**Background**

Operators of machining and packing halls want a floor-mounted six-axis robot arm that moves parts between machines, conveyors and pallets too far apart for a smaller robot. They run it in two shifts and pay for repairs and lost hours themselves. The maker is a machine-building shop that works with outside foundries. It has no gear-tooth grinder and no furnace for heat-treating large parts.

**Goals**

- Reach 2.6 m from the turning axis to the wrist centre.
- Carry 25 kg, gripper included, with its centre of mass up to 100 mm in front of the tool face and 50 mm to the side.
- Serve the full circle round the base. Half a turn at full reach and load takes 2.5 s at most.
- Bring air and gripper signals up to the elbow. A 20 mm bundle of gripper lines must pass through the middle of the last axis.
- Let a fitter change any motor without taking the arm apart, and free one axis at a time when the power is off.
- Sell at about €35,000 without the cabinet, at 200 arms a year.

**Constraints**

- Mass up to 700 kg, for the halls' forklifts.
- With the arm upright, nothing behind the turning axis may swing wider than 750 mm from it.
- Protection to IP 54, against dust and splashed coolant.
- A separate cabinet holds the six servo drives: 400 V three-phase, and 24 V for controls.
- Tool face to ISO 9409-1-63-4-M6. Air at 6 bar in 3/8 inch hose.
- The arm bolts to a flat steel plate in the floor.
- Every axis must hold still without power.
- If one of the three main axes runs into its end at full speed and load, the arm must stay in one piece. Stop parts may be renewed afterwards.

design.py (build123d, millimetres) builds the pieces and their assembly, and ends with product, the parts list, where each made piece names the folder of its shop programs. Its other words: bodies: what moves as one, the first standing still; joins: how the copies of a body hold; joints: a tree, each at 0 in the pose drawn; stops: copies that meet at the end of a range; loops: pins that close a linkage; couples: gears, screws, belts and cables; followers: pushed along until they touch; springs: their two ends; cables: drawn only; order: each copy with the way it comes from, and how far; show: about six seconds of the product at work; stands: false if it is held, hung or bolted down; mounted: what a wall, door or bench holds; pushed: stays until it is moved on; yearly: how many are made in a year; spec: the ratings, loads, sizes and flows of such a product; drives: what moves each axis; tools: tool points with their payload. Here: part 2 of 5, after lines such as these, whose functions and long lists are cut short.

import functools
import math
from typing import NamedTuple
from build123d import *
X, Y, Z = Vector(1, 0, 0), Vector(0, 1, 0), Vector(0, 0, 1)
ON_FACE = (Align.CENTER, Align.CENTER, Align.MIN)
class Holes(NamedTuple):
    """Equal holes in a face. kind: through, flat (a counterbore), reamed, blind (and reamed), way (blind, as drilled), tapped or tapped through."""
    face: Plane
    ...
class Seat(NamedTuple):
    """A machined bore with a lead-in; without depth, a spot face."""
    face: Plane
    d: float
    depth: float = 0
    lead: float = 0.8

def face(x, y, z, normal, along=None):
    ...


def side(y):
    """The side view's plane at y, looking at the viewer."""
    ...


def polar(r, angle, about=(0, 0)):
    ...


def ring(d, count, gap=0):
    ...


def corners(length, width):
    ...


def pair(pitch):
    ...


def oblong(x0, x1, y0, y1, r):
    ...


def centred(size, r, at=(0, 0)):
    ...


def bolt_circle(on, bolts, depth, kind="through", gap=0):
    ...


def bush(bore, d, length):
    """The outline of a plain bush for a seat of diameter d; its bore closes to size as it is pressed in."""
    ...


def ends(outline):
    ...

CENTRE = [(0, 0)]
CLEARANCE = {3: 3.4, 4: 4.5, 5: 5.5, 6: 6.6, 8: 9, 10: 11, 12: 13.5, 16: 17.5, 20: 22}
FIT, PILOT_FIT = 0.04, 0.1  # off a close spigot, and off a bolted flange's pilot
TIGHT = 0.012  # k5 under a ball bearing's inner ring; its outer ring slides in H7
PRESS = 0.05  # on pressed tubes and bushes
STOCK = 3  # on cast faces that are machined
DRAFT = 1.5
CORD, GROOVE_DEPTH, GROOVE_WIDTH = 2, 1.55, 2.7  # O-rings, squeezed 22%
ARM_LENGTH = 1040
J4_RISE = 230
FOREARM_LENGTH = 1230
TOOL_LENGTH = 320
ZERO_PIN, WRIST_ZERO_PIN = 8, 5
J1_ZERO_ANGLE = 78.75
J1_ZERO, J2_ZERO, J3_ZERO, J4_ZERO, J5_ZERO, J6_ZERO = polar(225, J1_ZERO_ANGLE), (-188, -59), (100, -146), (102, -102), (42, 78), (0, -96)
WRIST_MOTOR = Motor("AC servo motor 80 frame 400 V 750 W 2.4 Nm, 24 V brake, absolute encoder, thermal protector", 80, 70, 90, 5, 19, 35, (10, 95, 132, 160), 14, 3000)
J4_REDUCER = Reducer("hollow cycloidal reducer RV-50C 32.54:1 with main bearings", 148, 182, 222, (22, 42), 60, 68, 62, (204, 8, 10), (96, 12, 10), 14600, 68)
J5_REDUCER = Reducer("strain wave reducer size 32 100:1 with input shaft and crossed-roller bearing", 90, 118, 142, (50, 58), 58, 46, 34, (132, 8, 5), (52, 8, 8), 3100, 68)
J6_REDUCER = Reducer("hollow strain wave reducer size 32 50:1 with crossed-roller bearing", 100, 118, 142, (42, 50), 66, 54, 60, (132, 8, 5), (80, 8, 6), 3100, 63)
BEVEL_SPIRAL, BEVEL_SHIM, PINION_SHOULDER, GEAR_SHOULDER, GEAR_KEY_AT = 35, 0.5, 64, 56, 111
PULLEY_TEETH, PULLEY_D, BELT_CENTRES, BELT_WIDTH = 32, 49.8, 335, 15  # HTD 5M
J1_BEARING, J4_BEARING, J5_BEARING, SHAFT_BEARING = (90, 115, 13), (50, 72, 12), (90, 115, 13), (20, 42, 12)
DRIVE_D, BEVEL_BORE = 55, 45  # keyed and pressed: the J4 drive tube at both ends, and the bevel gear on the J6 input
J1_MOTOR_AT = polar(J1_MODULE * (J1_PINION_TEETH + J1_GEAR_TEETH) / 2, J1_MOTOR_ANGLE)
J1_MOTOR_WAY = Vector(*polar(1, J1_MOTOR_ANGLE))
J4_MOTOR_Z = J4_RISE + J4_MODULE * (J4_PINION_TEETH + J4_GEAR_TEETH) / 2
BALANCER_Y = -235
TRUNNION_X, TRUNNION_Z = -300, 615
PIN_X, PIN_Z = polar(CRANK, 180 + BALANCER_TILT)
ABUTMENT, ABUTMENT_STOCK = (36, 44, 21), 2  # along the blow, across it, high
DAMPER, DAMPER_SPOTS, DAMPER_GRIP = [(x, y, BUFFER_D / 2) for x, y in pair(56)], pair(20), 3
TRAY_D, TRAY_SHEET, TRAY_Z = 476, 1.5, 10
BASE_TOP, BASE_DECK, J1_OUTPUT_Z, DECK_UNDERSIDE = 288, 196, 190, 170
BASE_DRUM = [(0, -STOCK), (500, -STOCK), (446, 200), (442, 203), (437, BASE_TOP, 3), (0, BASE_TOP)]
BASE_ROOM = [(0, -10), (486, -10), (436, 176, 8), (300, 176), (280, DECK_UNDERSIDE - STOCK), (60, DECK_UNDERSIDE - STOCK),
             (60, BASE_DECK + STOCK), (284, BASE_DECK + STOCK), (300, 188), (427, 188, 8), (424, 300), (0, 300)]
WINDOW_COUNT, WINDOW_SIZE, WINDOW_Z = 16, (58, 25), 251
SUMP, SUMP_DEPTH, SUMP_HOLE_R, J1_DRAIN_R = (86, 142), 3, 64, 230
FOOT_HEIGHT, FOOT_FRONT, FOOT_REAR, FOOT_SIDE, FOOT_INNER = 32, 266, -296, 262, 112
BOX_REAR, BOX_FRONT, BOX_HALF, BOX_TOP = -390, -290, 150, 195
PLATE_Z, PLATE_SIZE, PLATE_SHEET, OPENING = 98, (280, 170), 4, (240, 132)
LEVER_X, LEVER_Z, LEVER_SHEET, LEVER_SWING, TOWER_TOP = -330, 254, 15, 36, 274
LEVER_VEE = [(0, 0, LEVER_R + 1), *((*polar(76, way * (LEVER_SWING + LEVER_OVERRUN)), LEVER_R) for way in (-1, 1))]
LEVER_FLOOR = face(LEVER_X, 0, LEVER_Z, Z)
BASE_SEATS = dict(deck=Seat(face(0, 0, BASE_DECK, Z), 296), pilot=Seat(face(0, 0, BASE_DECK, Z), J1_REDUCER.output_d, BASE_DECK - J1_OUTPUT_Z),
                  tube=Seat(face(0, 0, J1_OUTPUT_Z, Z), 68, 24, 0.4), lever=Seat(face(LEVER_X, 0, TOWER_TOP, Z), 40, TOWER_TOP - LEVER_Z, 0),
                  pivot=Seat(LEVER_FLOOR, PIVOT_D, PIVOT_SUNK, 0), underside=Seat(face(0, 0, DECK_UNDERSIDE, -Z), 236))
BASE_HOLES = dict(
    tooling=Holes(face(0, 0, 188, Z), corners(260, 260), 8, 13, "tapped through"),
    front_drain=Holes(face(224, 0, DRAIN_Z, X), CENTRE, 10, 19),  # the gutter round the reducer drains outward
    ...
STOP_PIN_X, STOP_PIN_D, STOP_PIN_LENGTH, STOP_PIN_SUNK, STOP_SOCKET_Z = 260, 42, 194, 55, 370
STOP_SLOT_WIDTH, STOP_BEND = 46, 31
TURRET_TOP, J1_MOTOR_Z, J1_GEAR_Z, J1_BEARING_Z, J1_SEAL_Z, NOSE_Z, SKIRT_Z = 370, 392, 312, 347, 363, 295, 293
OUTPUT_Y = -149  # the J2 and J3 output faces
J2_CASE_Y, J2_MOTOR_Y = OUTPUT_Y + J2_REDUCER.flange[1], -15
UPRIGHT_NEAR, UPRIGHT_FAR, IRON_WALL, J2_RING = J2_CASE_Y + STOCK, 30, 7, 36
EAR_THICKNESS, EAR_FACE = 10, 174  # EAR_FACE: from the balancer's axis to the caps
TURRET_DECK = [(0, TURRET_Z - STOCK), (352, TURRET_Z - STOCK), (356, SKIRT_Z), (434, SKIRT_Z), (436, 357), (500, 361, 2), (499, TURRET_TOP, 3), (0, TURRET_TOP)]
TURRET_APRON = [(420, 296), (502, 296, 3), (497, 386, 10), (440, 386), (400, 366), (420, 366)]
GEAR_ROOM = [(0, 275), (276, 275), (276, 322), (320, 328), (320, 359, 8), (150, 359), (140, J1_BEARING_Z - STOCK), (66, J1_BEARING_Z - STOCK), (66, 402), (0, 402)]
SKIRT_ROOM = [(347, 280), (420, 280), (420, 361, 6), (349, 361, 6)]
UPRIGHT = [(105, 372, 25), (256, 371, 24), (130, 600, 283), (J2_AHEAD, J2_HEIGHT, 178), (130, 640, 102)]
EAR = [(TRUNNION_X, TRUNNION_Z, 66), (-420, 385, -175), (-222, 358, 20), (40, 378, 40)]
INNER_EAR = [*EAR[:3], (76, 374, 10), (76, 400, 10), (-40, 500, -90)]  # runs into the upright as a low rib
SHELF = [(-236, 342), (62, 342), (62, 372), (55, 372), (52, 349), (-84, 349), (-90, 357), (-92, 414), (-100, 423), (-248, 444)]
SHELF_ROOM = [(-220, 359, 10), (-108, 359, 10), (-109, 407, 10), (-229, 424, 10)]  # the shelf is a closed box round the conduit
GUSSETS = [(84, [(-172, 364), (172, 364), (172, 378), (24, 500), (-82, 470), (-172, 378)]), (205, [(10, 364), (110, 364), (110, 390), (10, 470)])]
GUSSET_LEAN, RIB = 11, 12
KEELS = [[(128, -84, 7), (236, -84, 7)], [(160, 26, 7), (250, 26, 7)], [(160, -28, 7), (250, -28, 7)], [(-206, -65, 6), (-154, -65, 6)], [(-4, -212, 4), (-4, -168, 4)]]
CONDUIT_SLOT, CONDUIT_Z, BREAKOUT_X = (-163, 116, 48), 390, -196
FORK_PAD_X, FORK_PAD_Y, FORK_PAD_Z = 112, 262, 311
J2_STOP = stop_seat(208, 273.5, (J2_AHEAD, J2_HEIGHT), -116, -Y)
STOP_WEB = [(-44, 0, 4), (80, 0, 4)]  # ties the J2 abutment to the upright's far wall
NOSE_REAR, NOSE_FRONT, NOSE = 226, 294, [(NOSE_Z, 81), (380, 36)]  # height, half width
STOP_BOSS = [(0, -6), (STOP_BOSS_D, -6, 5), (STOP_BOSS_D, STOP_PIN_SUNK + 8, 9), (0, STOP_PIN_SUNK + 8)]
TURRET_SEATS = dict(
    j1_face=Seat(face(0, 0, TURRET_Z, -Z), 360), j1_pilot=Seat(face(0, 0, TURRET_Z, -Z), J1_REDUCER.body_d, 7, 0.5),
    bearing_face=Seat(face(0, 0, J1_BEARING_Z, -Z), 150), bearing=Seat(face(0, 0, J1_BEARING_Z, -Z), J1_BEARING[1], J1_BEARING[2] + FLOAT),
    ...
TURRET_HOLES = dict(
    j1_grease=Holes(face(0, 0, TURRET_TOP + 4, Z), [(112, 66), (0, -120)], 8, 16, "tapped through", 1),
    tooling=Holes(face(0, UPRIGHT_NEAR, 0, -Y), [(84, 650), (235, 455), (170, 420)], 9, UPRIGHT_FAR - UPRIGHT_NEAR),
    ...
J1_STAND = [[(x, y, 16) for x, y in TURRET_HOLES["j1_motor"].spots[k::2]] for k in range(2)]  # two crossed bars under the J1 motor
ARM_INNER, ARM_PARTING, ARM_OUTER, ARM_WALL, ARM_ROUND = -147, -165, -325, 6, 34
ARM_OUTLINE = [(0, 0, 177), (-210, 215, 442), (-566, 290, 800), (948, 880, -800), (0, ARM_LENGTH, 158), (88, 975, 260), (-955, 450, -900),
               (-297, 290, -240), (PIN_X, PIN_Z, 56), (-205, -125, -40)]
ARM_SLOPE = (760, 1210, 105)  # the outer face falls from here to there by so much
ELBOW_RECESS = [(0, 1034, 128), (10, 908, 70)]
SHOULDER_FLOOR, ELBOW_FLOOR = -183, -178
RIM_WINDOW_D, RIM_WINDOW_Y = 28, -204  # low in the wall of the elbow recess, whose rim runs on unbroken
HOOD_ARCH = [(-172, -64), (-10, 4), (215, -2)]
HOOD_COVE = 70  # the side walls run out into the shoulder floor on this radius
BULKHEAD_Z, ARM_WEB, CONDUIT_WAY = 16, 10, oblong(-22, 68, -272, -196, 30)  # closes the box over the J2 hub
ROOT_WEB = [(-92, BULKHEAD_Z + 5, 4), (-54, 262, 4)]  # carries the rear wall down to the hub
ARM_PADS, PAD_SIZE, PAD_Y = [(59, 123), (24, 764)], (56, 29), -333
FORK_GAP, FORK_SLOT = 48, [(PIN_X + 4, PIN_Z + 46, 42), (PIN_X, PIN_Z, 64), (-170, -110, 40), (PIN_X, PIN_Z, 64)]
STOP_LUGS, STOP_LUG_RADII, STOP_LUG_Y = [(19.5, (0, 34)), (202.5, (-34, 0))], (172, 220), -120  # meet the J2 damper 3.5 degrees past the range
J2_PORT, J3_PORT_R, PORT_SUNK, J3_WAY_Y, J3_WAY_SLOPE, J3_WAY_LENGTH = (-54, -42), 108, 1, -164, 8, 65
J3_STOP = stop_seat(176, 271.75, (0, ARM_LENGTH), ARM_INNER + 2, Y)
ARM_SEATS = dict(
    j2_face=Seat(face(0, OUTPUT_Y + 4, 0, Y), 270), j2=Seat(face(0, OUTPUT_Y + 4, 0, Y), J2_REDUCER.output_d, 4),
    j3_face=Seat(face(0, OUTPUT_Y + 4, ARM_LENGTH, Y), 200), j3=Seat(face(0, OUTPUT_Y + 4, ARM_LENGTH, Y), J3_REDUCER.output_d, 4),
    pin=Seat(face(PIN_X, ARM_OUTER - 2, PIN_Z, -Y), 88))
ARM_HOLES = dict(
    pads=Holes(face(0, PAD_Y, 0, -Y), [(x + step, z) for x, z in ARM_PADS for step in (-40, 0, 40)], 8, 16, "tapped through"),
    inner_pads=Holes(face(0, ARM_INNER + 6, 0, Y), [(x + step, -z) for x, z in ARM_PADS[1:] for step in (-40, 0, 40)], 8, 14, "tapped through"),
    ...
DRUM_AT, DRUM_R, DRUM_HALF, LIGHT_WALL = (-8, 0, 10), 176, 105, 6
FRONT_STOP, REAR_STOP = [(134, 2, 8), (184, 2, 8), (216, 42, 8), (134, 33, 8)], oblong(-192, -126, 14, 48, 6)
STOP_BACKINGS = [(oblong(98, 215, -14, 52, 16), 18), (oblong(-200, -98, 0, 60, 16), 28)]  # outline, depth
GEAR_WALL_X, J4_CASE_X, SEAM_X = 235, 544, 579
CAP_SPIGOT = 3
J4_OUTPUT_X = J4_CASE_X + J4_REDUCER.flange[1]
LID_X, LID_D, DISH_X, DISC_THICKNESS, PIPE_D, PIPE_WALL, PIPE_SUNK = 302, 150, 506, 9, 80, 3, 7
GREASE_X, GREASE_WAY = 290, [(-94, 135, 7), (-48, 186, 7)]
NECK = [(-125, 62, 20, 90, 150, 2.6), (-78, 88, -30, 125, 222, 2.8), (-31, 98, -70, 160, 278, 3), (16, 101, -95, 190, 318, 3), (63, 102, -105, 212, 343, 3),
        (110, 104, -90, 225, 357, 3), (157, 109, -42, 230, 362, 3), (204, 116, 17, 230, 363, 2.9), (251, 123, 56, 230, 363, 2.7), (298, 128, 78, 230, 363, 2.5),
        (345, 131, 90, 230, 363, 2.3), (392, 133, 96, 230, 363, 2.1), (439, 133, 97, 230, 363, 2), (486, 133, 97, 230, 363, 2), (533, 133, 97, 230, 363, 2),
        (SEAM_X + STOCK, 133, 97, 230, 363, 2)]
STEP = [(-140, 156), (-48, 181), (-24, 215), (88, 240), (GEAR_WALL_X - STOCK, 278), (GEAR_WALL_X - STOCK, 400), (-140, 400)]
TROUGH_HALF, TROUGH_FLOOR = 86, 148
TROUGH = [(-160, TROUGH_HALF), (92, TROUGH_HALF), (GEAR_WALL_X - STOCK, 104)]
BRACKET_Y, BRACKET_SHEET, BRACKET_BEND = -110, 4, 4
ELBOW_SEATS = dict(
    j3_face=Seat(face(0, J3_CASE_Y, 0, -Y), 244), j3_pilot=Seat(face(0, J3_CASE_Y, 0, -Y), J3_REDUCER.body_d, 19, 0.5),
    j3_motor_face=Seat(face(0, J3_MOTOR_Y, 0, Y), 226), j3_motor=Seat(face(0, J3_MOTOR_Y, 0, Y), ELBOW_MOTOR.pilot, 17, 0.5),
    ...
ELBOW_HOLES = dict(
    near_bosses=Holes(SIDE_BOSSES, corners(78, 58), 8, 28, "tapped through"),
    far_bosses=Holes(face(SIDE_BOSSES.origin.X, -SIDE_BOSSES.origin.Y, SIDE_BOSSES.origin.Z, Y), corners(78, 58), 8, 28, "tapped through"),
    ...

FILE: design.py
J4_PINION_SCREW = Holes(face(-20, 0, 32, -X), CENTRE, 6, 11, "tapped through")
DRIVE_SEAT, DRIVE_KEYS = DRIVE_D + 0.03, (47, 264)
DRIVE_TUBE = [(44, 0, 0.5), (50 + TIGHT, 0, 0.8), (50 + TIGHT, 12), (DRIVE_SEAT, 12, 0.5), (DRIVE_SEAT, 59), (58, 59), (58, 253), (DRIVE_SEAT, 253), (DRIVE_SEAT, 275, 0.8), (44, 275, 0.5)]
J4_CAP = [(55, 18, 0.5), (66, 18, 1), (66, 10), (97, 10, 1), (97, 0), (72 - PILOT_FIT, 0), (72 - PILOT_FIT, -CAP_SPIGOT, 0.5), (66, -CAP_SPIGOT), (66, 0), (44, 0), (44, 2), (48, 2), (48, 11, 0.5), (55, 11)]
J4_BUSH = bush(42, 48, 8)  # steadies the guard tube next to its seal
J4_CAP_HOLES = Holes(face(0, 0, 10, Z), ELBOW_HOLES["cap"].spots, CLEARANCE[5], 10)
J4_TUBE = [(36, -28, 0.5), (40 + PRESS, -28, 0.5), (40 + PRESS, 0), (41.9, 0), (41.9, 372, 1), (36, 372, 0.5)]
WRIST_LEADS = [(5, 0, 7, 5, 5), (5, 1, 5, -5, 5), (6, 0, 7, -5, -5), (6, 1, 5, 5, -5)]  # axis, socket, diameter, place in the tube

# ---------------------------------------------------------------- forearm and wrist, from the wrist centre
ROOT_X = J4_OUTPUT_X - FOREARM_LENGTH
FOREARM_REAR, ROOT_INSIDE, CROTCH_X = ROOT_X - 3, ROOT_X + 14, -240
CHEEK_INNER, TRAY_FLOOR, CHEEK_SEAT, RIM_Y, RIM_WIDTH, CROWN = 108, 116, 120, 136, 11, 8
BACK_X, BACK_HALF, BACK_R, NOSE_X, NOSE_R = -470, 122, 5000, -18, 104
BACK_TO_NOSE = (BACK_R - BACK_HALF, NOSE_X - BACK_X)  # between their centres: up, forward
FLANK = math.atan2(*BACK_TO_NOSE) + math.acos((BACK_R - NOSE_R) / math.hypot(*BACK_TO_NOSE))  # the normal of the straight flank that joins them
COVER_HEIGHT, COVER_WALL, COVER_GRIP, NOTCH_D, FLANK_SCREW_X = 23, 5, 7, 8, -44
COVER_SPOTS = [(x, side * (BACK_HALF - RIM_WIDTH / 2 - (x - BACK_X) ** 2 / (2 * BACK_R))) for side in (1, -1) for x in (-560, -425, -300, -172)]
COVER_SPOTS += [(FLANK_SCREW_X, side * (NOSE_R - RIM_WIDTH / 2 + (NOSE_X - FLANK_SCREW_X) * math.cos(FLANK)) / math.sin(FLANK)) for side in (1, -1)]
COVER_SPOTS += [polar(NOSE_R - RIM_WIDTH / 2, angle, (NOSE_X, 0)) for angle in (38, -38)]
COVER_NOTCHES = [((x, y), polar(10, math.copysign(38 if x > NOSE_X else 90, y), (x, y))) for x, y in COVER_SPOTS]
COVER_HOLES = Holes(face(0, 0, COVER_GRIP, Z), COVER_SPOTS, CLEARANCE[4], COVER_GRIP)
WRIST_MOTOR_AT = (-math.sqrt(BELT_CENTRES ** 2 - 57 ** 2), -57)  # on each cheek, seen from outside
CHEEKS = [face(0, 0, 0, Y), face(0, 0, 0, -Y)]  # the J5 side, the J6 side
MOTOR_PLATE_SIZE, MOTOR_PLATE_SHEET, MOTOR_PLATE_SHIFT, MOTOR_WINDOW = (152, 92), 6, -9, (108, 86)
MOTOR_PAD_AT = (WRIST_MOTOR_AT[0] + MOTOR_PLATE_SHIFT, WRIST_MOTOR_AT[1])
MOTOR_PAD_SIZE, MOTOR_PLATE_SPOTS = (162, 96), corners(128, 60)
MOTOR_PLATE_SLOTS = [[(x + MOTOR_PLATE_SHIFT + u, y, CLEARANCE[6] / 2) for u, _ in pair(6)] for x, y in MOTOR_PLATE_SPOTS]
MOTOR_PLATE_BORE = WRIST_MOTOR.pilot + 0.4
MOTOR_PLATE_TAPS = bolt_circle(face(0, 0, 0, -Z), (WRIST_MOTOR.circle, 4, WRIST_MOTOR.screw), MOTOR_PLATE_SHEET, "tapped through")
PULLEY_Y = 128
HATCH, HATCH_SIZE, HATCH_SPOTS = face(-440, 0, -131, -Z), (300, 140), corners(280, 120) + corners(94, 120)
FORK_PLATE_SIZE, FORK_PLATE_SPOTS, HOSE_HOLE, LID_SHEET = (140, 206), corners(100, 190), 40, 2
HATCH_OPENING, FORK_OPENING = (260, 100), (116, 170)
CARTRIDGE_BOLTS, CARTRIDGE_Y, CARTRIDGE_D = (80, 6, 5), 102, 70
FOREARM_SEATS = dict(
    root_face=Seat(face(ROOT_X - 4, 0, 0, -X), 168), root=Seat(face(ROOT_X - 4, 0, 0, -X), J4_REDUCER.output_d, 4), tube=Seat(face(ROOT_X, 0, 0, -X), 40, 29, 0.4),
    j5_face=Seat(CHEEKS[0].offset(CHEEK_SEAT), 145), j5=Seat(CHEEKS[0].offset(CHEEK_SEAT), J5_REDUCER.body_d, 13),
    j6_face=Seat(CHEEKS[1].offset(CHEEK_SEAT), 145), j6=Seat(CHEEKS[1].offset(CHEEK_SEAT), J5_BEARING[1], 13))
FOREARM_HOLES = dict(
    **{f"tooling_{axis}": Holes(Plane(cheek.location * Pos(-520, 0, TRAY_FLOOR)), corners(140, 140), 8, 8) for axis, cheek in zip(("j5", "j6"), CHEEKS)},
    root=bolt_circle(face(ROOT_X, 0, 0, -X), J4_REDUCER.output_bolts, ROOT_INSIDE + STOCK - ROOT_X)._replace(d=12.5),  # wide enough to pass the back-facing cutter
    root_seats=Holes(face(ROOT_INSIDE + STOCK, 0, 0, X), ring(*J4_REDUCER.output_bolts[:2]), 21, STOCK, "flat"),  # spot faces in a raised pad
    root_zero=Holes(face(FOREARM_REAR, *J4_ZERO, -X), CENTRE, ZERO_PIN, 10, "blind"),
    cheek_zero=Holes(CHEEKS[1].offset(RIM_Y), [J5_ZERO], WRIST_ZERO_PIN, RIM_Y - CHEEK_INNER, "reamed"),
    j5=bolt_circle(FOREARM_SEATS["j5"].face, J5_REDUCER.case_bolts, 12, "tapped through"),
    **{f"{axis}_cover": Holes(cheek.offset(RIM_Y), COVER_SPOTS, 4, 11, "tapped") for axis, cheek in zip(("j5", "j6"), CHEEKS)},
    **{f"{axis}_plate": Holes(Plane(cheek.location * Pos(*MOTOR_PAD_AT, TRAY_FLOOR + 1)), MOTOR_PLATE_SPOTS, 6, 14, "tapped through") for axis, cheek in zip(("j5", "j6"), CHEEKS)},
    hatch=Holes(HATCH, HATCH_SPOTS, 5, 16, "tapped through"),
    fork_plate=Holes(face(CROTCH_X, 0, 0, X), FORK_PLATE_SPOTS, 5, 9, "tapped through"))
HOUSING_OUTLINE, HOUSING_HALF, HOUSING_FRONT = [(0, 0, 78), (58, -80, 30), (58, 80, 30)], 104, 132
J5_OUTPUT_Y = CHEEK_SEAT - J5_REDUCER.flange[0]
J5_GRIP, J6_CASE_X = 12, 96
WEB_BORE = 64  # a web cast in the J6 bore takes two fixture bolts, and is bored away
J6_OUTPUT_X = J6_CASE_X + J6_REDUCER.flange[1]
SLOT_X, SLOT_HALF, GUIDE_FLOOR, GUIDE_WALL, GUIDE_PITCH = 16, 24, 16, 7, 150
GUIDE_HALF, GUIDE_OUTLINE = SLOT_HALF - 0.1, [(0, 0, 77.5), (SLOT_X - 2, -89.5, 2), (SLOT_X - 2, 89.5, 2)]
GUIDE_BORE = Seat(face(SLOT_X, 0, 0, X, Z), 30, GUIDE_FLOOR, 0.4)
GUIDE_HOLES = Holes(GUIDE_BORE.face, pair(GUIDE_PITCH), CLEARANCE[6], GUIDE_FLOOR)
J6_TUBE = [(26, -GUIDE_FLOOR, 1), (GUIDE_BORE.d + PRESS, -GUIDE_FLOOR, 0.5), (GUIDE_BORE.d + PRESS, 0), (31.9, 0), (31.9, 146, 1.5), (26, 146, 1)]
J6_BUSH, J6_SEAL = bush(32, 38, 7), (32, 47, 7)
HOUSING_SEATS = dict(
    pocket=Seat(face(0, HOUSING_HALF, 0, Y), 122, HOUSING_HALF - J5_OUTPUT_Y - 4, 0), j5=Seat(face(0, J5_OUTPUT_Y + 4, 0, Y), J5_REDUCER.output_d, 4),
    cartridge_face=Seat(CHEEKS[1].offset(CARTRIDGE_Y), 94), cartridge=Seat(CHEEKS[1].offset(CARTRIDGE_Y), CARTRIDGE_D, 18),
    j6_face=Seat(face(J6_CASE_X, 0, 0, X), 146), j6=Seat(face(J6_CASE_X, 0, 0, X), J6_REDUCER.body_d, 22))
HOUSING_HOLES = dict(
    guide=Holes(face(SLOT_X, 0, 0, -X, Z), pair(GUIDE_PITCH), 6, 14, "tapped through"),
    web=Holes(face(J6_CASE_X + STOCK, 0, 0, X, Z), pair(88), 7, 2 * STOCK),
    **{f"{axis}_tooling": Holes(cheek.offset(HOUSING_HALF), [(52, 70), (52, -70)], 8, 9, "tapped through") for axis, cheek in zip(("j5", "j6"), CHEEKS)},
    grease=Holes(face(58, -45, -109, -Z), CENTRE, 8, 13, "tapped through"),  # inlet and vent lie open between the cheeks
    vent=Holes(face(58, 45, 109, Z), CENTRE, 8, 13, "tapped through"),
    j5_zero=Holes(CHEEKS[1].offset(HOUSING_HALF), [J5_ZERO], WRIST_ZERO_PIN, 8, "blind"),
    j6_zero=Holes(face(HOUSING_FRONT, 0, 0, X), [J6_ZERO], WRIST_ZERO_PIN, 8, "blind"),
    j5=bolt_circle(face(0, J5_OUTPUT_Y, 0, Y), J5_REDUCER.output_bolts, J5_GRIP),
    j5_seats=Holes(face(0, J5_OUTPUT_Y - J5_GRIP - STOCK, 0, -Y), ring(*J5_REDUCER.output_bolts[:2]), 17, STOCK, "flat"),  # spot faces in a raised pad
    cartridge=bolt_circle(HOUSING_SEATS["cartridge"].face, CARTRIDGE_BOLTS, 11, "tapped"),
    j6=bolt_circle(HOUSING_SEATS["j6"].face, J6_REDUCER.case_bolts, 14, "tapped"))
SHAFT_SEAT = SHAFT_BEARING[1]
# An O-ring on the cartridge's spigot and a DIN 3760 lip seal behind its inner bearing keep the grease bath from the J6 belt
SHAFT_SEAL, SHAFT_SEAL_FLOOR, CARTRIDGE_O_RING, CARTRIDGE_RING_Z = (20, 35, 7), -14, CARTRIDGE_D - 2 * CORD, -9
CARTRIDGE_GROOVE = (CARTRIDGE_D - 2 * GROOVE_DEPTH, CARTRIDGE_RING_Z - GROOVE_WIDTH / 2, CARTRIDGE_RING_Z + GROOVE_WIDTH / 2)
TRACK_D, TRACK_FROM, TRACK_TO = 19.9, 80, 116  # the seal's hardened track; the inner bearing passes over it freely
CARTRIDGE = [(SHAFT_SEAT, 26, 0.5), (96, 26, 1), (96, 19), (90 + TIGHT, 19), (90 + TIGHT, 0, 1), (CARTRIDGE_D - FIT, 0), (CARTRIDGE_D - FIT, -34, 1),
             (SHAFT_SEAT, -34, 0.5), (SHAFT_SEAT, -22), (SHAFT_SEAL[1], -22, 0.8), (SHAFT_SEAL[1], SHAFT_SEAL_FLOOR), (30, SHAFT_SEAL_FLOOR), (30, -11),
             (37, -11), (37, 14), (SHAFT_SEAT, 14)]
CARTRIDGE_HOLES = bolt_circle(face(0, 0, 26, Z), CARTRIDGE_BOLTS, 26)
CARTRIDGE_HEADS = CARTRIDGE_HOLES._replace(d=10, depth=5, kind="flat")  # the screws pass under the J6 belt as J5 turns, so their heads lie flush
BEVEL_SHAFT = [(0, 38), (15.98, 38, 0.5), (15.98, PINION_SHOULDER), (25, PINION_SHOULDER), (25, 68), (20 + TIGHT, 68), (20 + TIGHT, TRACK_FROM), (TRACK_D, TRACK_FROM),
               (TRACK_D, TRACK_TO), (20 + TIGHT, TRACK_TO), (20 + TIGHT, PULLEY_Y - 0.5, 0.3), (18.98, PULLEY_Y - 0.5), (18.98, 151, 0.5), (0, 151)]
SHAFT_KEYS, KEY_LENGTH = [(16, 52), (19, 140)], 16  # shaft diameter, middle of the key
HUB_FRONT, FLANGE_THICKNESS, TOOL_D = 186, 16, 155
TOOL_RIM_D, FLANGE_LAND = 80, 9  # round the rim the flange is turned back to this thickness, and its screws' heads stay behind the tool face
HUB_LENGTH, FRAME_LENGTH = HUB_FRONT - J6_OUTPUT_X, TOOL_LENGTH - FLANGE_THICKNESS - HUB_FRONT
J6_HUB = [(60, HUB_LENGTH, 0.5), (210, HUB_LENGTH, 3), (210, -12, 1), (182, -12), (182, -4), (J6_REDUCER.output_d, -4, 0.5), (J6_REDUCER.output_d, 0),
          (38, 0, 0.5), (38, 8), (J6_SEAL[1], 8), (J6_SEAL[1], 16, 0.5), (60, 16)]
HUB_POCKET = (112, 180, 28)  # inner and outer diameter, floor
DOWEL_D, DOWEL_LENGTH, HUB_DOWEL, FLANGE_DOWEL = 6, 12, (0, 50), (0, 68.5)  # clock the frame and the tool's pin hole to J6
DOWEL_DEPTH = DOWEL_LENGTH / 2 + 0.5
HUB_PIN_HOLES = [Holes(face(0, 0, HUB_LENGTH, Z), [HUB_DOWEL], DOWEL_D, DOWEL_DEPTH, "blind"), Holes(face(0, 0, HUB_LENGTH, Z), [J6_ZERO], WRIST_ZERO_PIN, HUB_LENGTH + 12, "reamed")]
HUB_HOLES = bolt_circle(face(0, 0, HUB_LENGTH, Z), J6_REDUCER.output_bolts, HUB_LENGTH)
WRIST_FRAME = [(44, -3, 1), (60 - PILOT_FIT, -3, 0.5), (60 - PILOT_FIT, 0), (182, 0), (182, 5), (166, 14), (TOOL_D, 42), (TOOL_D, FRAME_LENGTH, 0.5), (119, FRAME_LENGTH, 0.5), (119, 14), (44, 14, 1)]
FRAME_WINDOW, FRAME_WINDOW_AT, FRAME_WINDOW_R = 76, 60, 16
FLANGE_BOLTS = (137, 8, 6)
FRAME_HOLES = [bolt_circle(face(0, 0, 0, -Z), J6_REDUCER.output_bolts, 14), bolt_circle(face(0, 0, FRAME_LENGTH, Z), FLANGE_BOLTS, 13, "tapped"),
               *(Holes(on, CENTRE, DOWEL_D, DOWEL_DEPTH, "blind") for on in (face(*HUB_DOWEL, 0, -Z), face(*FLANGE_DOWEL, FRAME_LENGTH, Z)))]
FLANGE_DOWEL_HOLE = Holes(face(*FLANGE_DOWEL, 0, -Z), CENTRE, DOWEL_D, FLANGE_LAND, "reamed")
TOOL_FLANGE = [(40, -3, 1), (119 - PILOT_FIT, -3, 0.5), (119 - PILOT_FIT, 0), (TOOL_D, 0, 0.5), (TOOL_D, FLANGE_LAND, 2), (TOOL_RIM_D - 0.02, FLANGE_LAND),
               (TOOL_RIM_D - 0.02, FLANGE_THICKNESS, 0.8), (40, FLANGE_THICKNESS, 0.8)]
TOOL_FACE = face(0, 0, FLANGE_THICKNESS, Z)
FLANGE_HOLES = [bolt_circle(face(0, 0, FLANGE_LAND, Z), FLANGE_BOLTS, FLANGE_LAND),
                bolt_circle(TOOL_FACE, (63, 4, 6), 19, "tapped through"), Holes(TOOL_FACE, [polar(31.5, 90)], 6, 19, "reamed")]  # ISO 9409-1-63-4-M6


# ================================================================ features
def chamfered(outline):
    """A turned outline as (radius, height) points, its chamfers cut."""
    points = [Vector(p[0] / 2, p[1]) for p in outline]
    out = []
    for k, (p, given) in enumerate(zip(points, outline)):
        beside = (points[k - 1], points[(k + 1) % len(points)])
        out += [p + (q - p).normalized() * given[2] for q in beside] if len(given) > 2 else [p]
    return [(p.X, p.Y) for p in out]


def polygon(points, on=Plane.XY):
    return on * Face(Wire.make_polygon(points))


def turn(outline, on=Plane.XY, mode=Mode.ADD, arc=360):
    """Revolves a turned outline about the normal of a face."""
    section = polygon(chamfered(outline), Plane(on.origin, x_dir=on.x_dir, z_dir=-on.y_dir))
    revolve(section, Axis(on.origin, on.z_dir), arc, mode=mode)


def sleeve(bore, d, z0, z1, on=Plane.XY, mode=Mode.ADD):
    turn([(bore, z0), (d, z0), (d, z1), (bore, z1)], on, mode)


def groove(bore, on=Plane.XY):
    """For a face O-ring; on looks into the piece."""
    sleeve(bore, bore + 2 * GROOVE_WIDTH, 0, GROOVE_DEPTH, on, Mode.SUBTRACT)


def wrap(circles, on=Plane.XY, grow=0):
    """The face inside arcs of the circles and the tangents between them, anticlockwise."""
    circles = [(Vector(x, y), r + grow) for x, y, r in circles]
    tangents = []
    for (a, ra), (b, rb) in zip(circles, circles[1:] + circles[:1]):
        outward = (b - a).normalized().rotate(Axis.Z, -math.degrees(math.acos((ra - rb) / (b - a).length)))
        tangents.append((a + outward * ra, b + outward * rb))
    edges = []
    for (p, q), (following, _) in zip(tangents, tangents[1:] + tangents[:1]):
        edges += [Edge.make_line(p, q), Edge.make_tangent_arc(q, q - p, following)]
    return on * Face(Wire(edges))


def prism(circles, on, height, mode=Mode.ADD, grow=0):
    extrude(wrap(circles, on, grow), height, dir=on.z_dir, mode=mode)


def pad(circles, on, height, edge=0, grow=0, taper=DRAFT):
    """A drafted block that stands on a face, its top edge rounded."""
    with BuildPart() as block:
        prism(circles, Plane.XY, height, grow=grow)
        draft(block.faces().filter_by(Axis.Z, reverse=True), Plane.XY, taper)
        if edge:
            fillet(block.faces().sort_by(Axis.Z)[-1].edges(), edge)
    return on * block.part


def bosses(holes, d, height, mode=Mode.ADD):
    """Drafted bosses whose tops carry the holes."""
    cone = Solid.make_cone(d / 2 + height * math.tan(math.radians(2 * DRAFT)), d / 2, height)
    add([holes.face.location * Pos(x, y, -height) * cone for x, y in holes.spots], mode=mode)


def cutter(feature):
    d, depth = feature.d, feature.depth
    if isinstance(feature, Seat):
        mouth = d + 2 * feature.lead
        wall = [(d, STOCK + 2), (d, 0)] if not depth else [(mouth + 1, 0.5), (d, -feature.lead), (d, -depth)] if feature.lead else [(d, 0.5), (d, -depth)]
    elif feature.kind == "tapped":
        core, drilled = d - feature.pitch, depth + 2 * feature.pitch
        wall = [(d, 0.5), (d, -depth), (core, -depth), (core, -drilled)] + [(0, -drilled - 0.3 * core)] * (core <= 25)
    elif feature.kind in ("blind", "way"):
        wall = [(d, 0.5), (d, -depth), (0, -depth - (0.3 if feature.kind == "way" else 0.29) * d)]
    else:
        wall = [(d, 0.5), (d, -depth - 0.5 * (feature.kind != "flat"))]
    with BuildPart() as tool:
        turn([(0, wall[0][1]), *wall] + [(0, wall[-1][1])] * bool(wall[-1][0]))
    return tool.part


def machine(*features):
    """Cuts seats and holes."""
    tools = [(feature, cutter(feature)) for feature in features]
    add([feature.face.location * Pos(x, y) * tool for feature, tool in tools for x, y in getattr(feature, "spots", CENTRE)], mode=Mode.SUBTRACT)


def abutment(seat, root):
    """A damper's abutment as cast, rooted so far below its seat."""
    length, width, height = ABUTMENT
    return pad(centred((length + 2 * ABUTMENT_STOCK, width), 3), seat.offset(-root), root + height + ABUTMENT_STOCK, grow=(root + height) * math.tan(math.radians(DRAFT)))


def mill_abutment(seat):
    """Takes the stock off its flanks and top."""
    length, width, height = ABUTMENT
    with BuildPart(seat, mode=Mode.PRIVATE) as stock:
        Box(length + 10, width + 6, height + 5, align=ON_FACE)
        Box(length, width + 6, height, align=ON_FACE, mode=Mode.SUBTRACT)
    add(stock.part, mode=Mode.SUBTRACT)


def flipped(circles):
    """A side outline as seen from the far side."""
    return [(x, -z, r) for x, z, r in reversed(circles)]


# ================================================================ castings: each is a skin less its cored rooms, then machined
def tower_section(z, inset=0):
    """The stop lever's tower, which is widest at its two buffers."""
    drop = TOWER_TOP - z
    half = [(-354 - 0.27 * drop, 48 + 0.11 * drop), (-318, 74 + 0.04 * drop), (-296 + 0.025 * drop, 74 + 0.04 * drop)]
    return wrap([(x, -y, 10) for x, y in half] + [(x, y, 10) for x, y in half[::-1]], Plane.XY.offset(z), -inset)


@functools.cache
def base_skin():
    sole = Plane.XY.offset(-STOCK)
    with BuildPart() as skin:
        turn(BASE_DRUM)
        for y0, y1 in ((FOOT_INNER, FOOT_SIDE), (-FOOT_SIDE, -FOOT_INNER)):
            add(pad(oblong(FOOT_INNER, FOOT_FRONT, y0, y1, 32), sole, FOOT_HEIGHT + STOCK, 5))
            add(pad(oblong(FOOT_REAR, -FOOT_INNER, y0, y1, 32), sole, FOOT_HEIGHT + STOCK, 5))
        for quarter in range(4):  # a rib at each edge of each foot
            for x in (-FOOT_INNER, FOOT_INNER):
                turned = sole.rotated((0, 0, 90 * quarter))
                loft([wrap(oblong(x - 13, x + 13, 190, 260, 8), turned), wrap(oblong(x - 6, x + 6, 176, 196, 4), turned.offset(175))])
        add(pad(oblong(BOX_REAR - 30, BOX_FRONT, -BOX_HALF, BOX_HALF, 16), sole, BOX_TOP + STOCK, 8))
        add(pad(oblong(BOX_FRONT - 30, -180, -120, 120, 16), sole, 168, 12))
        add(pad(oblong(BOX_FRONT - 30, -200, -148, 148, 16), sole, FOOT_HEIGHT + STOCK))
        add(pad(oblong(-240, -172, -186, 186, 14), sole, 158, 8))
        loft([tower_section(BOX_TOP - 10), tower_section(TOWER_TOP)])
        add(pad(oblong(-330, -278, -94, 94, 15), sole, BOX_TOP - 4))
        loft([wrap(oblong(-290, front, -half, half, 2), Plane.XY.offset(z)) for z, front, half in ((160, -216, 6), (212, -234, 4.5), (228, -276, 4))], ruled=True)  # rib to the drum
        add(pad([(*polar(215, J1_ZERO_ANGLE), 16.5), (*J1_ZERO, 16.5)], sole, BASE_TOP + STOCK))
        bosses(BASE_HOLES["boss"], 42, 16)
        add(pad(oblong(212, J1_DRAIN_R + 5, -18, 18, 7), face(0, 0, -STOCK, Z, J1_MOTOR_WAY), BASE_DECK))  # carries the drain plug
        add(pad(LEVER_VEE, face(LEVER_X, 0, TOWER_TOP + 1, -Z), TOWER_TOP + 1 - LEVER_Z - STOCK, 2, -STOCK), mode=Mode.SUBTRACT)
        add(pad(oblong(220, 270, -26, 26, 8), sole, 96, 5))
        split(bisect_by=Plane.YZ.offset(BOX_REAR))
    return skin.part


@functools.cache
def base_rooms():
    with BuildPart() as rooms:
        turn(BASE_ROOM)
        with BuildPart():
            add([extrude(wrap(centred(WINDOW_SIZE, 5), face(200, 0, WINDOW_Z, X)), 25, dir=X, mode=Mode.PRIVATE).rotate(Axis.Z, k * 360 / WINDOW_COUNT) for k in range(WINDOW_COUNT)])
            sleeve(0, 442, 200, BASE_TOP, mode=Mode.INTERSECT)
            bosses(BASE_HOLES["boss"], 43, 30, Mode.SUBTRACT)
        add(pad(oblong(BOX_REAR + 10, BOX_FRONT - IRON_WALL, IRON_WALL - BOX_HALF, BOX_HALF - IRON_WALL, 12), Plane.XY.offset(IRON_WALL), BOX_TOP - 2 * IRON_WALL, 5, taper=1))
        add(pad(oblong(BOX_FRONT - 30, -170, -111, 111, 12), Plane.XY.offset(IRON_WALL), 148, 6))
        add(pad(oblong(-231, -181, -177, 177, 10), Plane.XY.offset(FOOT_HEIGHT), 110, 5))
        loft([tower_section(182, IRON_WALL), tower_section(LEVER_Z - 22, IRON_WALL)])
        add(pad(oblong(-320, -289, -80, 80, 8), Plane.XY.offset(146), 40))
        prism(oblong(-300, -280, -125, 125, 3), Plane.XY.offset(150), 90, Mode.SUBTRACT)  # a bulkhead under the stop's cheeks
        prism(oblong(-330, -312, 38, 82, 3), Plane.XY, 58, Mode.SUBTRACT)  # the earth terminal, left bare
        bosses(BASE_HOLES["harness"], 20, 26, Mode.SUBTRACT)
        for x, y in BASE_HOLES["tray"].spots:
            prism([(x, y, 7), (1.06 * x, 1.06 * y, 10)], Plane.XY.offset(TRAY_Z), 18, Mode.SUBTRACT)
        prism(oblong(125, J1_DRAIN_R, -11, 11, 3), face(0, 0, DECK_UNDERSIDE - 1, Z, J1_MOTOR_WAY), 22, Mode.SUBTRACT)  # a rib round the grease way
        add(pad(oblong(210, 261, -18, 18, 5), Plane.XY.offset(-10), 95, 4))  # the front block and the rear sill are hollow
        add(pad(oblong(BOX_FRONT - 30, -185, -138, 138, 10), Plane.XY.offset(IRON_WALL), FOOT_HEIGHT - 2 * IRON_WALL, 3))
        prism(centred(OPENING, 12), face(BOX_REAR + 20, 0, PLATE_Z, -X), 30)
    return rooms.part


def make_base():
    with BuildPart() as base:
        add(base_skin())
        add(base_rooms(), mode=Mode.SUBTRACT)
        split(bisect_by=Plane.XY)
        prism(LEVER_VEE, LEVER_FLOOR, TOWER_TOP + 1 - LEVER_Z, Mode.SUBTRACT)
        sleeve(*SUMP, J1_OUTPUT_Z - SUMP_DEPTH, BASE_DECK, mode=Mode.SUBTRACT)
        machine(*BASE_SEATS.values(), *BASE_HOLES.values())
    return base.part

@functools.cache
def turret_skin():
    with BuildPart() as skin:
        turn(TURRET_DECK)
        turn(TURRET_APRON, Plane.XY.rotated((0, 0, -72)), arc=144)
        loft([wrap(oblong(NOSE_REAR - 8, NOSE_FRONT, -half, half, 16), Plane.XY.offset(z)) for z, half in NOSE])
        turn(STOP_BOSS, face(STOP_PIN_X, 0, STOP_SOCKET_Z, Z, -Y))
        add(pad(UPRIGHT, side(0), -UPRIGHT_NEAR, 10))
        add(pad(flipped(UPRIGHT), face(0, 0, 0, Y), UPRIGHT_FAR, 9))
        turn([(0, -8), (334, -8), (330, STOCK), (0, STOCK)], TURRET_SEATS["j2_face"].face)
        for (x, outline), lean in zip(GUSSETS, (GUSSET_LEAN, 0)):
            extrude(polygon(outline, face(x, 0, 0, X)).rotate(Axis((x, 0, TURRET_TOP), Y), -lean), RIB / 2, both=True)
        stand, height = face(*J1_MOTOR_AT, 362, Z), J1_MOTOR_Z + STOCK - 362
        turn([(0, 0), (140, 0), (136, height), (0, height)], stand)
        add([pad(bar, stand, height) for bar in J1_STAND])
        turn([(0, 362), (132, 362), (110, J1_MOTOR_Z + STOCK), (0, J1_MOTOR_Z + STOCK)])
        prism([(*polar(215, J1_ZERO_ANGLE), 9), (*J1_ZERO, 9)], Plane.XY.offset(SKIRT_Z), TURRET_HOLES["j1_zero"].depth)
        bosses(TURRET_HOLES["j2_zero"], 20, 28)
        for way in (-1, 1):  # the balancer's ears, on a shelf
            middle = BALANCER_Y + way * (EAR_FACE + 1 - EAR_THICKNESS / 2)
            ear = EAR if way < 0 else INNER_EAR
            add([pad(ear, side(middle), EAR_THICKNESS / 2, 3), pad(flipped(ear), face(0, middle, 0, Y), EAR_THICKNESS / 2, 3)])
            turn([(0, -7), (122, -7), (124, 0), (116, 19), (0, 19)], face(TRUNNION_X, middle, TRUNNION_Z, Y * -way))
        extrude(polygon(SHELF, side(BALANCER_Y)), EAR_FACE - 6, both=True)
        for x, root in ((-217, 0), (-4, -205)):  # ribs under the shelf, each rooted in the skirt
            extrude(polygon([(root, 362), (root, 298), (-262, 298), (-401, 340), (-401, 346), (root - 90, 346)], face(x, 0, 0, X)), 4, both=True)
        for pads in (TURRET_HOLES["near_pads"], TURRET_HOLES["far_pads"]):  # for the lifting forks
            for x in (-FORK_PAD_X, FORK_PAD_X):
                prism([(x, -21, 14), (x, 21, 14)], pads.face.offset(-32), 32)
                with Locations(pads.face.from_local_coords((x, 0, -44)) + Z * 20):
                    Box(14, 76, 56)
        add([pad(DAMPER, J2_STOP.offset(-32), 32), abutment(J2_STOP, 32)])
        bosses(TURRET_HOLES["j1_grease"], 24, 8)
    return skin.part


@functools.cache
def turret_rooms():
    j2, pinion = TURRET_SEATS["j2_motor"].face, face(*J1_MOTOR_AT, 0, Z)
    with BuildPart() as rooms:
        turn(SKIRT_ROOM)
        turn([(410, 285), (484, 285), (482, 376, 8), (444, 376), (410, 359)], Plane.XY.rotated((0, 0, -70)), arc=140)
        for x, _ in pair(2 * FORK_PAD_X):  # webs behind the fork pads
            prism(centred((14, 2 * FORK_PAD_Y), 3, (x, 0)), Plane.XY.offset(270), 120, Mode.SUBTRACT)
        for keel in KEELS:
            prism(keel, Plane.XY.offset(NOSE_Z + 1), 100, Mode.SUBTRACT)
        prism(oblong(NOSE_REAR, NOSE_FRONT, -90, 90, 3), Plane.XY.offset(NOSE_Z), 100, Mode.SUBTRACT)  # the rear wall of the stop pin's slot
        prism(oblong(195, STOP_PIN_X, -90, 90, 3), Plane.XY.offset(TURRET_TOP + 2), -11, Mode.SUBTRACT)  # the deck runs on to its socket
        sleeve(0, 98, 296, 380, pinion, Mode.SUBTRACT)
        turn(GEAR_ROOM)
        turn([(0, 307), (78, 307, 3), (82, 402), (0, 402)], pinion)
        with BuildPart():  # the hollow of the upright and its two core windows
            add(pad(UPRIGHT, side(UPRIGHT_FAR - IRON_WALL), UPRIGHT_FAR - UPRIGHT_NEAR - 2 * IRON_WALL, 5, -IRON_WALL))
            turn([(0, -120), (330, -120), (330, -58), (348, -48), (352, 120), (0, 120)], j2, Mode.SUBTRACT)
            split(bisect_by=Plane.XY.offset(TURRET_TOP + 2))
            prism(STOP_WEB, J2_STOP, -160, Mode.SUBTRACT)
            prism([(150, 460, 22), (140, 510, 22)], side(UPRIGHT_FAR + 8), 24)
            prism([(88, 590, 24), (114, 631, 20), (84, 650, 24)], side(UPRIGHT_FAR + 8), 24)
        turn(STOP_BOSS, face(STOP_PIN_X, 0, STOP_SOCKET_Z, Z, -Y), Mode.SUBTRACT)
        loft([wrap(centred((STOP_SLOT_WIDTH, STOP_SLOT_WIDTH + 2 * (STOP_SOCKET_Z - z) * math.tan(math.radians(STOP_BEND))), 14), face(STOP_PIN_X, 0, z, Z)) for z in (NOSE_Z - 2, STOP_SOCKET_Z)])
        sleeve(0, STOP_PIN_D - 2 * STOCK, -STOP_PIN_SUNK - 2, 1, TURRET_HOLES["stop"].face)
        ledge = J2_CASE_Y + J2_RING - J2_MOTOR_Y + STOCK  # the case screws' heads lie in a groove round the motor's seat
        turn([(0, -86), (278, -86), (278, -54), (254, -50), (252, -14, 6), (108, -14), (108, STOCK), (270, STOCK), (274, ledge), (334, ledge), (338, 52), (0, 52)], j2)
        with BuildPart():  # the deck runs on through the shelf
            prism(SHELF_ROOM, side(BALANCER_Y + EAR_FACE + 1 - EAR_THICKNESS), 2 * (EAR_FACE + 1 - EAR_THICKNESS))
            sleeve(0, 440, SKIRT_Z, TURRET_TOP, mode=Mode.SUBTRACT)
        bosses(TURRET_HOLES["j2_motor"]._replace(face=face(*j2.offset(-30).origin, -Y)), 24, 17, Mode.SUBTRACT)  # keep the motor's screws out of the grease
        x, length, height = CONDUIT_SLOT
        prism([(x + u, CONDUIT_Z, height / 2) for u, _ in pair(length - height)], side(BALANCER_Y - EAR_FACE + EAR_THICKNESS + 2), EAR_THICKNESS + 8)
        sleeve(0, 40, -EAR_THICKNESS - 2, 2, TURRET_HOLES["breakout"].face)
        for ear in ("near", "far"):
            sleeve(0, 32, -28, 4, TURRET_SEATS[ear].face)
    return rooms.part


def make_turret():
    with BuildPart() as turret:
        add(turret_skin())
        add(turret_rooms(), mode=Mode.SUBTRACT)
        for bar in J1_STAND:
            prism(bar, TURRET_SEATS["j1_motor"].face, STOCK + 1, Mode.SUBTRACT)
        mill_abutment(J2_STOP)
        machine(*TURRET_SEATS.values(), *TURRET_HOLES.values())
    return turret.part


def arm_body(inset):
    """The lower arm's curved beam, or with an inset the room inside it."""
    start, end, fall = ARM_SLOPE
    outer = ARM_OUTER + inset
    with BuildPart() as beam:
        add(pad(ARM_OUTLINE, side(ARM_PARTING), 170, grow=-inset))
        with BuildSketch(Plane.YZ):
            with BuildLine():
                Polyline((outer + fall, end), (0, end), (0, -200), (outer, -200), (outer, start))
                TangentArc((outer, start), (outer + fall, end), tangent=(0, 1))
            make_face()
        extrude(amount=300, both=True, mode=Mode.INTERSECT)
        crown = [edge for f in beam.faces() if f.normal_at().Y < -0.7 for edge in f.edges()]
        fillet([edge for edge in crown if sum(edge.is_same(other) for other in crown) == 1], ARM_ROUND - inset)
        add(pad(flipped(ARM_OUTLINE), face(0, ARM_PARTING, 0, Y), ARM_INNER - ARM_PARTING - inset, 13 - inset, -inset))
    return beam.part


@functools.cache
def lower_arm_skin():
    with BuildPart() as skin:
        add(arm_body(0))
        turn([(0, -60), (104, -60), (101, 2, 3), (0, 2)], ARM_SEATS["pin"].face)
        for seat in (ARM_SEATS["j2_face"], ARM_SEATS["j3_face"]):
            turn([(0, -6), (seat.d - 6, -6), (seat.d - 12, STOCK), (0, STOCK)], seat.face)
        tops = [face(x, PAD_Y, z, -Y) for x, z in ARM_PADS] + [face(ARM_PADS[1][0], ARM_INNER + 6, ARM_PADS[1][1], Y)]
        for top in tops:  # oval equipment pads
            with BuildSketch(top.offset(-11)):
                Ellipse(PAD_SIZE[0] + 6, PAD_SIZE[1] + 6)
            with BuildSketch(top):
                Ellipse(*PAD_SIZE)
            loft()
        add(abutment(J3_STOP, 6))
        for angle, across in STOP_LUGS:
            add(pad(flipped(oblong(*STOP_LUG_RADII, *across, 4)), face(0, ARM_PARTING, 0, Y, X.rotate(Axis.Y, -angle)), STOP_LUG_Y - ARM_PARTING, 2))
    return skin.part


@functools.cache
def lower_arm_rooms():
    pin = face(PIN_X, BALANCER_Y, PIN_Z, -Y)
    mouth, depth = face(0, ARM_OUTER - 5, 0, Y), ELBOW_FLOOR - ARM_OUTER + 5
    with BuildPart() as rooms:
        add(arm_body(ARM_WALL))
        add(pad(flipped(ELBOW_RECESS), mouth, -ARM_OUTER, grow=8 + ARM_WALL, taper=3), mode=Mode.SUBTRACT)
        sleeve(0, 300, 0, 2 - ELBOW_FLOOR, face(0, 0, ARM_LENGTH, -Y), Mode.SUBTRACT)
        prism([(0, 0, 180), (96, 40, 112)], side(0), -SHOULDER_FLOOR, Mode.SUBTRACT)
        with BuildPart(mode=Mode.SUBTRACT):
            prism(oblong(-280, 240, -340, -170, 2), Plane.XY.offset(BULKHEAD_Z), ARM_WEB)
            prism(CONDUIT_WAY, Plane.XY.offset(BULKHEAD_Z), ARM_WEB, Mode.SUBTRACT)
        with BuildPart(mode=Mode.SUBTRACT):
            prism(ROOT_WEB, side(0), -ARM_OUTER)
            sleeve(0, 56, -110, -60, face(0, -245, 85, X), Mode.SUBTRACT)  # the core runs through it
        turn([(0, -100), (52, -100), (52, 56), (86, 72), (86, 100), (0, 100)], pin, Mode.SUBTRACT)
        prism(FORK_SLOT, side(BALANCER_Y + FORK_GAP / 2 + 8), FORK_GAP + 16, Mode.SUBTRACT, grow=ARM_WALL)
        add(pad(flipped(ELBOW_RECESS), mouth, depth, 10, grow=8, taper=3))
        sleeve(0, 64, 790, 870, face(12, -222, 0, Z))  # the conduit's way up
        sleeve(0, RIM_WINDOW_D, 120, 142, face(0, RIM_WINDOW_Y, ARM_LENGTH, Z))  # a window carries the rim's core
        with BuildPart():  # the hood opens over the shoulder hub
            with BuildSketch(side(SHOULDER_FLOOR)):
                with BuildLine():
                    ThreePointArc(*HOOD_ARCH)
                    Polyline(HOOD_ARCH[2], (215, -190), (-200, -190), (-200, -95), HOOD_ARCH[0])
                make_face()
            extrude(amount=150)
            with BuildSketch(face(120, SHOULDER_FLOOR, HOOD_ARCH[2][1] + 8, X)):
                Rectangle(2 * HOOD_COVE - 10, 2 * HOOD_COVE - 10)
                with Locations((1 - HOOD_COVE, -HOOD_COVE)):
                    Circle(HOOD_COVE, mode=Mode.SUBTRACT)
            extrude(amount=100, mode=Mode.SUBTRACT)
        prism(FORK_SLOT, side(BALANCER_Y + FORK_GAP / 2), FORK_GAP)
        for seat, d, deep in ((ARM_SEATS["j2"], 160, 28), (ARM_SEATS["j3"], 92, 24)):  # room for the reducers' planet gears
            turn([(0, -deep), (d - 6, -deep, 4), (d, 6), (0, 6)], seat.face)
        turn([(268, 6), (272, -28, 4), (326, -28, 4), (330, 6)], face(0, OUTPUT_Y + 4, 0, Y, X.rotate(Axis.Y, 40)), arc=100)  # only below the hub, where no load passes
        turn([(198, 6), (202, -24, 4), (284, -24, 4), (288, 6)], ARM_SEATS["j3"].face)
        prism([(90, ARM_LENGTH, 11), (J3_PORT_R, ARM_LENGTH, 10)], side(OUTPUT_Y - 3), 22, Mode.SUBTRACT)  # a rib round the J3 grease way
        for holes in (ARM_HOLES[name] for name in ("shoulder_clamp", "shoulder_block", "elbow_clamp", "elbow_block", "j3_zero")):
            bosses(holes._replace(face=holes.face.offset(-2)), 18, 20, Mode.SUBTRACT)
    return rooms.part


def make_lower_arm():
    with BuildPart() as arm:
        add(lower_arm_skin())
        add(lower_arm_rooms(), mode=Mode.SUBTRACT)
        mill_abutment(J3_STOP)
        machine(*ARM_SEATS.values(), *ARM_HOLES.values())
    return arm.part


def neck_section(x, half, bottom, widest, top, fullness, inset):
    points = []
    for k in range(32):
        across, up = polar(1, k * 360 / 32 - 90)
        high, n = (top - widest, 2) if up > 0 else (widest - bottom, fullness)
        r = (abs(across) ** n + abs(up) ** n) ** (-1 / n)
        points.append((x, (half - inset) * r * across, widest + (high - inset) * r * up))
    return Face(Wire([Edge.make_spline(points, periodic=True, parameters=list(range(33)))]))


def elbow_drum(inset):
    r, half = DRUM_R - inset, DRUM_HALF - inset
    with BuildPart() as drum:
        turn([(0, -half), (2 * r - 6, -half), (2 * r, 0), (2 * r - 6, half), (0, half)], face(*DRUM_AT, Y, -Z))
        fillet([edge for f in drum.faces().filter_by(Axis.Y) for edge in f.edges()], 20 - inset)
    return drum.part


def elbow_step():
    """What is open behind the gear wall: a step for the J4 motor, and a trough for the leads."""
    with BuildPart() as step:
        extrude(polygon(STEP, side(0)), 140, both=True)
        loft([wrap(oblong(-half, half, TROUGH_FLOOR, 380, 8), face(x, 0, 0, X)) for x, half in TROUGH], ruled=True)
    return step.part


@functools.cache
def elbow_housing_skin():
    with BuildPart() as skin:
        loft([neck_section(*row, 0) for row in NECK])
        add(elbow_drum(0))
        add(elbow_step(), mode=Mode.SUBTRACT)
        motor = face(GEAR_WALL_X - STOCK, 0, J4_MOTOR_Z, X)
        add(pad(centred((108, 108), 10), motor, 47, 5))
        turn([(0, 30), (90, 30), (86, 75), (50, 125), (0, 125)], face(*motor.origin, X, -Z))
        turn([(0, -8), (238, -8), (232, STOCK), (0, STOCK)], ELBOW_SEATS["j3_face"].face)
        bosses(ELBOW_HOLES["near_bosses"], 22, 21)
        bosses(ELBOW_HOLES["far_bosses"], 22, 21)
        bosses(ELBOW_HOLES["top_bosses"], 34, 28)
        bosses(ELBOW_HOLES["drum_bosses"], 13, 16)
        bosses(ELBOW_HOLES["j4_grease"], 22, 22)
        bosses(ELBOW_HOLES["j4_vent"], 20, 8)
        add(pad(oblong(184, 206, 64, 98, 6), side(-88), 24))
        add(pad([(*J3_ZERO, 12), (81, -120, 15)], side(-80), ELBOW_HOLES["j3_zero"].depth))
        add(pad(flipped(centred((23, 24), 4, (SEAM_X - 12.5, J4_RISE + J4_ZERO[1]))), face(0, 60, 0, Y), 54))
        add(pad(oblong(30, 90, 174, 238, 8), side(-TROUGH_HALF - 2), -BRACKET_Y - TROUGH_HALF - 2))
        add(pad(FRONT_STOP, side(-30), 110, 2))
        add(pad(REAR_STOP, side(-70), 70, 2))
    return skin.part


@functools.cache
def elbow_housing_rooms():
    j3, j4 = ELBOW_SEATS["j3_motor"].face, face(0, 0, J4_RISE, X, -Z)
    with BuildPart() as rooms:
        loft([neck_section(*row, LIGHT_WALL + 1) for row in NECK[1:]])
        split(bisect_by=Plane.YZ.offset(J4_CASE_X - 15), keep=Keep.BOTTOM)
        sleeve(0, 220, J4_CASE_X - 41, J4_CASE_X, j4, Mode.SUBTRACT)
        bosses(ELBOW_HOLES["j4_vent"], 18, 30, Mode.SUBTRACT)
        sleeve(0, 166, GEAR_WALL_X, LID_X + 14, j4, Mode.SUBTRACT)  # the walls of the gear pocket
        sleeve(0, 92, GEAR_WALL_X, 296, face(0, 0, J4_MOTOR_Z, X), Mode.SUBTRACT)
        prism(GREASE_WAY, face(GREASE_X - 12, 0, 0, X), 24, Mode.SUBTRACT, grow=LIGHT_WALL)
        add(elbow_drum(LIGHT_WALL))
        for backing, depth in STOP_BACKINGS:
            add(pad(flipped(backing), face(0, LIGHT_WALL - DRUM_HALF, 0, Y), depth, 4, taper=20), mode=Mode.SUBTRACT)
        prism(oblong(-200, GEAR_WALL_X + 20, TROUGH_FLOOR - LIGHT_WALL, 420, 10), side(150), 300, Mode.SUBTRACT)
        turn([(0, -70), (232, -70), (232, -12), (250, -4), (280, 150), (0, 150)], j3, Mode.SUBTRACT)
        turn([(0, -76), (180, -76), (178, -16, 5), (104, -16), (104, STOCK), (238, STOCK), (269, 155), (0, 155)], j3)
        bosses(ELBOW_HOLES["j3_motor"]._replace(face=face(*j3.offset(-20.5).origin, -Y)), 16, 6, Mode.SUBTRACT)
        turn([(0, 220), (60, 220), (60, GEAR_WALL_X + 20), (149, GEAR_WALL_X + 20), (149, LID_X - 4), (141, LID_X - 4), (141, LID_X + 6.5), (158, LID_X + 15),
              (176, 500), (176, J4_CASE_X + STOCK), (246, J4_CASE_X + STOCK, 4), (250, 590), (0, 590)], j4)
        prism(GREASE_WAY, face(GREASE_X - 6, 0, 0, X), 12)
        turn([(0, 220), (76, 220), (74, 288, 4), (0, 288)], face(0, 0, J4_MOTOR_Z, X))
    return rooms.part


def make_elbow_housing():
    with BuildPart() as housing:
        add(elbow_housing_skin())
        add(elbow_housing_rooms(), mode=Mode.SUBTRACT)
        machine(*ELBOW_SEATS.values(), *ELBOW_HOLES.values())
    return housing.part


def forearm_outline(rear=FOREARM_REAR):
    """The forearm's side at the cover joint."""
    return [(rear + 20, -100.5, 20), (BACK_X, BACK_R - BACK_HALF, BACK_R), (NOSE_X, 0, NOSE_R), (BACK_X, BACK_HALF - BACK_R, BACK_R), (rear + 20, 100.5, 20)]


def forearm_body(inset):
    """Crowned above and below, from cover joint to cover joint."""
    with BuildPart() as body:
        loft([wrap(forearm_outline(FOREARM_REAR - 40), side(y), grow - inset) for y, grow in ((RIM_Y + STOCK, 0), (0, CROWN), (-RIM_Y - STOCK, 0))])
    return body.part


@functools.cache
def forearm_skin():
    with BuildPart() as skin:
        add(forearm_body(0))
        split(bisect_by=Plane.YZ.offset(FOREARM_REAR))
        turn([(0, -4), (166, -4), (162, STOCK), (0, STOCK)], FOREARM_SEATS["root_face"].face)
        add(pad(centred(HATCH_SIZE, 12), HATCH.offset(-12), 12, grow=3, taper=10))
        for cheek in CHEEKS:  # a tray for each belt
            add(pad(forearm_outline(), face(*cheek.offset(RIM_Y + 4).origin, -cheek.z_dir), RIM_Y + 4 - TRAY_FLOOR, 2, -RIM_WIDTH), mode=Mode.SUBTRACT)
            turn([(0, TRAY_FLOOR - 1), (144, TRAY_FLOOR - 1), (143, CHEEK_SEAT + STOCK), (0, CHEEK_SEAT + STOCK)], cheek)
            add(pad(centred(MOTOR_PAD_SIZE, 12, MOTOR_PAD_AT), cheek.offset(TRAY_FLOOR - 1), STOCK + 2, grow=-1, taper=5))
    return skin.part


@functools.cache
def forearm_rooms():
    with BuildPart() as rooms:
        add(forearm_body(LIGHT_WALL))
        prism(oblong(ROOT_INSIDE, CROTCH_X - 9, -CHEEK_INNER - 1, CHEEK_INNER + 1, 14), Plane.XY.offset(-150), 300, Mode.INTERSECT)
        for cheek in CHEEKS:
            prism(centred(MOTOR_PLATE_SIZE, 10, MOTOR_PAD_AT), cheek.offset(TRAY_FLOOR - 13), 20, Mode.SUBTRACT)
            prism(centred(MOTOR_WINDOW, 6, MOTOR_PAD_AT), cheek.offset(90), 36)
        prism(oblong(CROTCH_X, 140, -CHEEK_INNER, CHEEK_INNER, 36), Plane.XY.offset(-140), 280)  # the fork's gap
        prism(centred(FORK_OPENING, 16), face(CROTCH_X - 20, 0, 0, X), 30)
        prism(centred(HATCH_OPENING, 12), HATCH.offset(-25), 30)
        sleeve(0, 58, ends(J4_TUBE)[0], 0, FOREARM_SEATS["tube"].face, Mode.SUBTRACT)
        bosses(FOREARM_HOLES["root_seats"]._replace(spots=CENTRE), 126, STOCK + 1, Mode.SUBTRACT)
        sleeve(0, 34, -40, 12, FOREARM_SEATS["tube"].face)
        for axis in ("j5", "j6"):
            sleeve(0, FOREARM_SEATS[axis].d - 2 * STOCK, -20, 6, FOREARM_SEATS[axis].face)
    return rooms.part


def make_forearm():
    with BuildPart() as forearm:
        add(forearm_skin())
        add(forearm_rooms(), mode=Mode.SUBTRACT)
        for cheek in CHEEKS:
            split(bisect_by=cheek.offset(RIM_Y), keep=Keep.BOTTOM)
            prism(centred(MOTOR_PAD_SIZE, 12, MOTOR_PAD_AT), cheek.offset(TRAY_FLOOR + 1), STOCK + 1, Mode.SUBTRACT)
        machine(*FOREARM_SEATS.values(), *FOREARM_HOLES.values())
    return forearm.part


def side_cover_skin():
    return pad(forearm_outline(), Plane.XY.offset(-STOCK), COVER_HEIGHT + STOCK, 18, taper=2)


def side_cover_rooms():
    return pad(forearm_outline(), Plane.XY.offset(-STOCK - 2), COVER_HEIGHT + STOCK + 2 - COVER_WALL, 7, -RIM_WIDTH, 2)


def make_side_cover():
    with BuildPart() as cover:
        add(side_cover_skin())
        add(side_cover_rooms(), mode=Mode.SUBTRACT)
        split(bisect_by=Plane.XY)
        for notch in COVER_NOTCHES:
            prism([(x, y, NOTCH_D / 2) for x, y in notch], COVER_HOLES.face, COVER_HEIGHT, Mode.SUBTRACT)
        machine(COVER_HOLES)
    return cover.part


@functools.cache
def wrist_housing_skin():
    with BuildPart() as skin:
        add([pad(HOUSING_OUTLINE, cheek, HOUSING_HALF, 22) for cheek in CHEEKS])
        turn([(0, 70), (190, 70), (212, 92), (212, HOUSING_FRONT, 3), (0, HOUSING_FRONT)], face(0, 0, 0, X, Z))
        for cheek in CHEEKS:
            split(bisect_by=cheek.offset(HOUSING_HALF), keep=Keep.BOTTOM)
    return skin.part
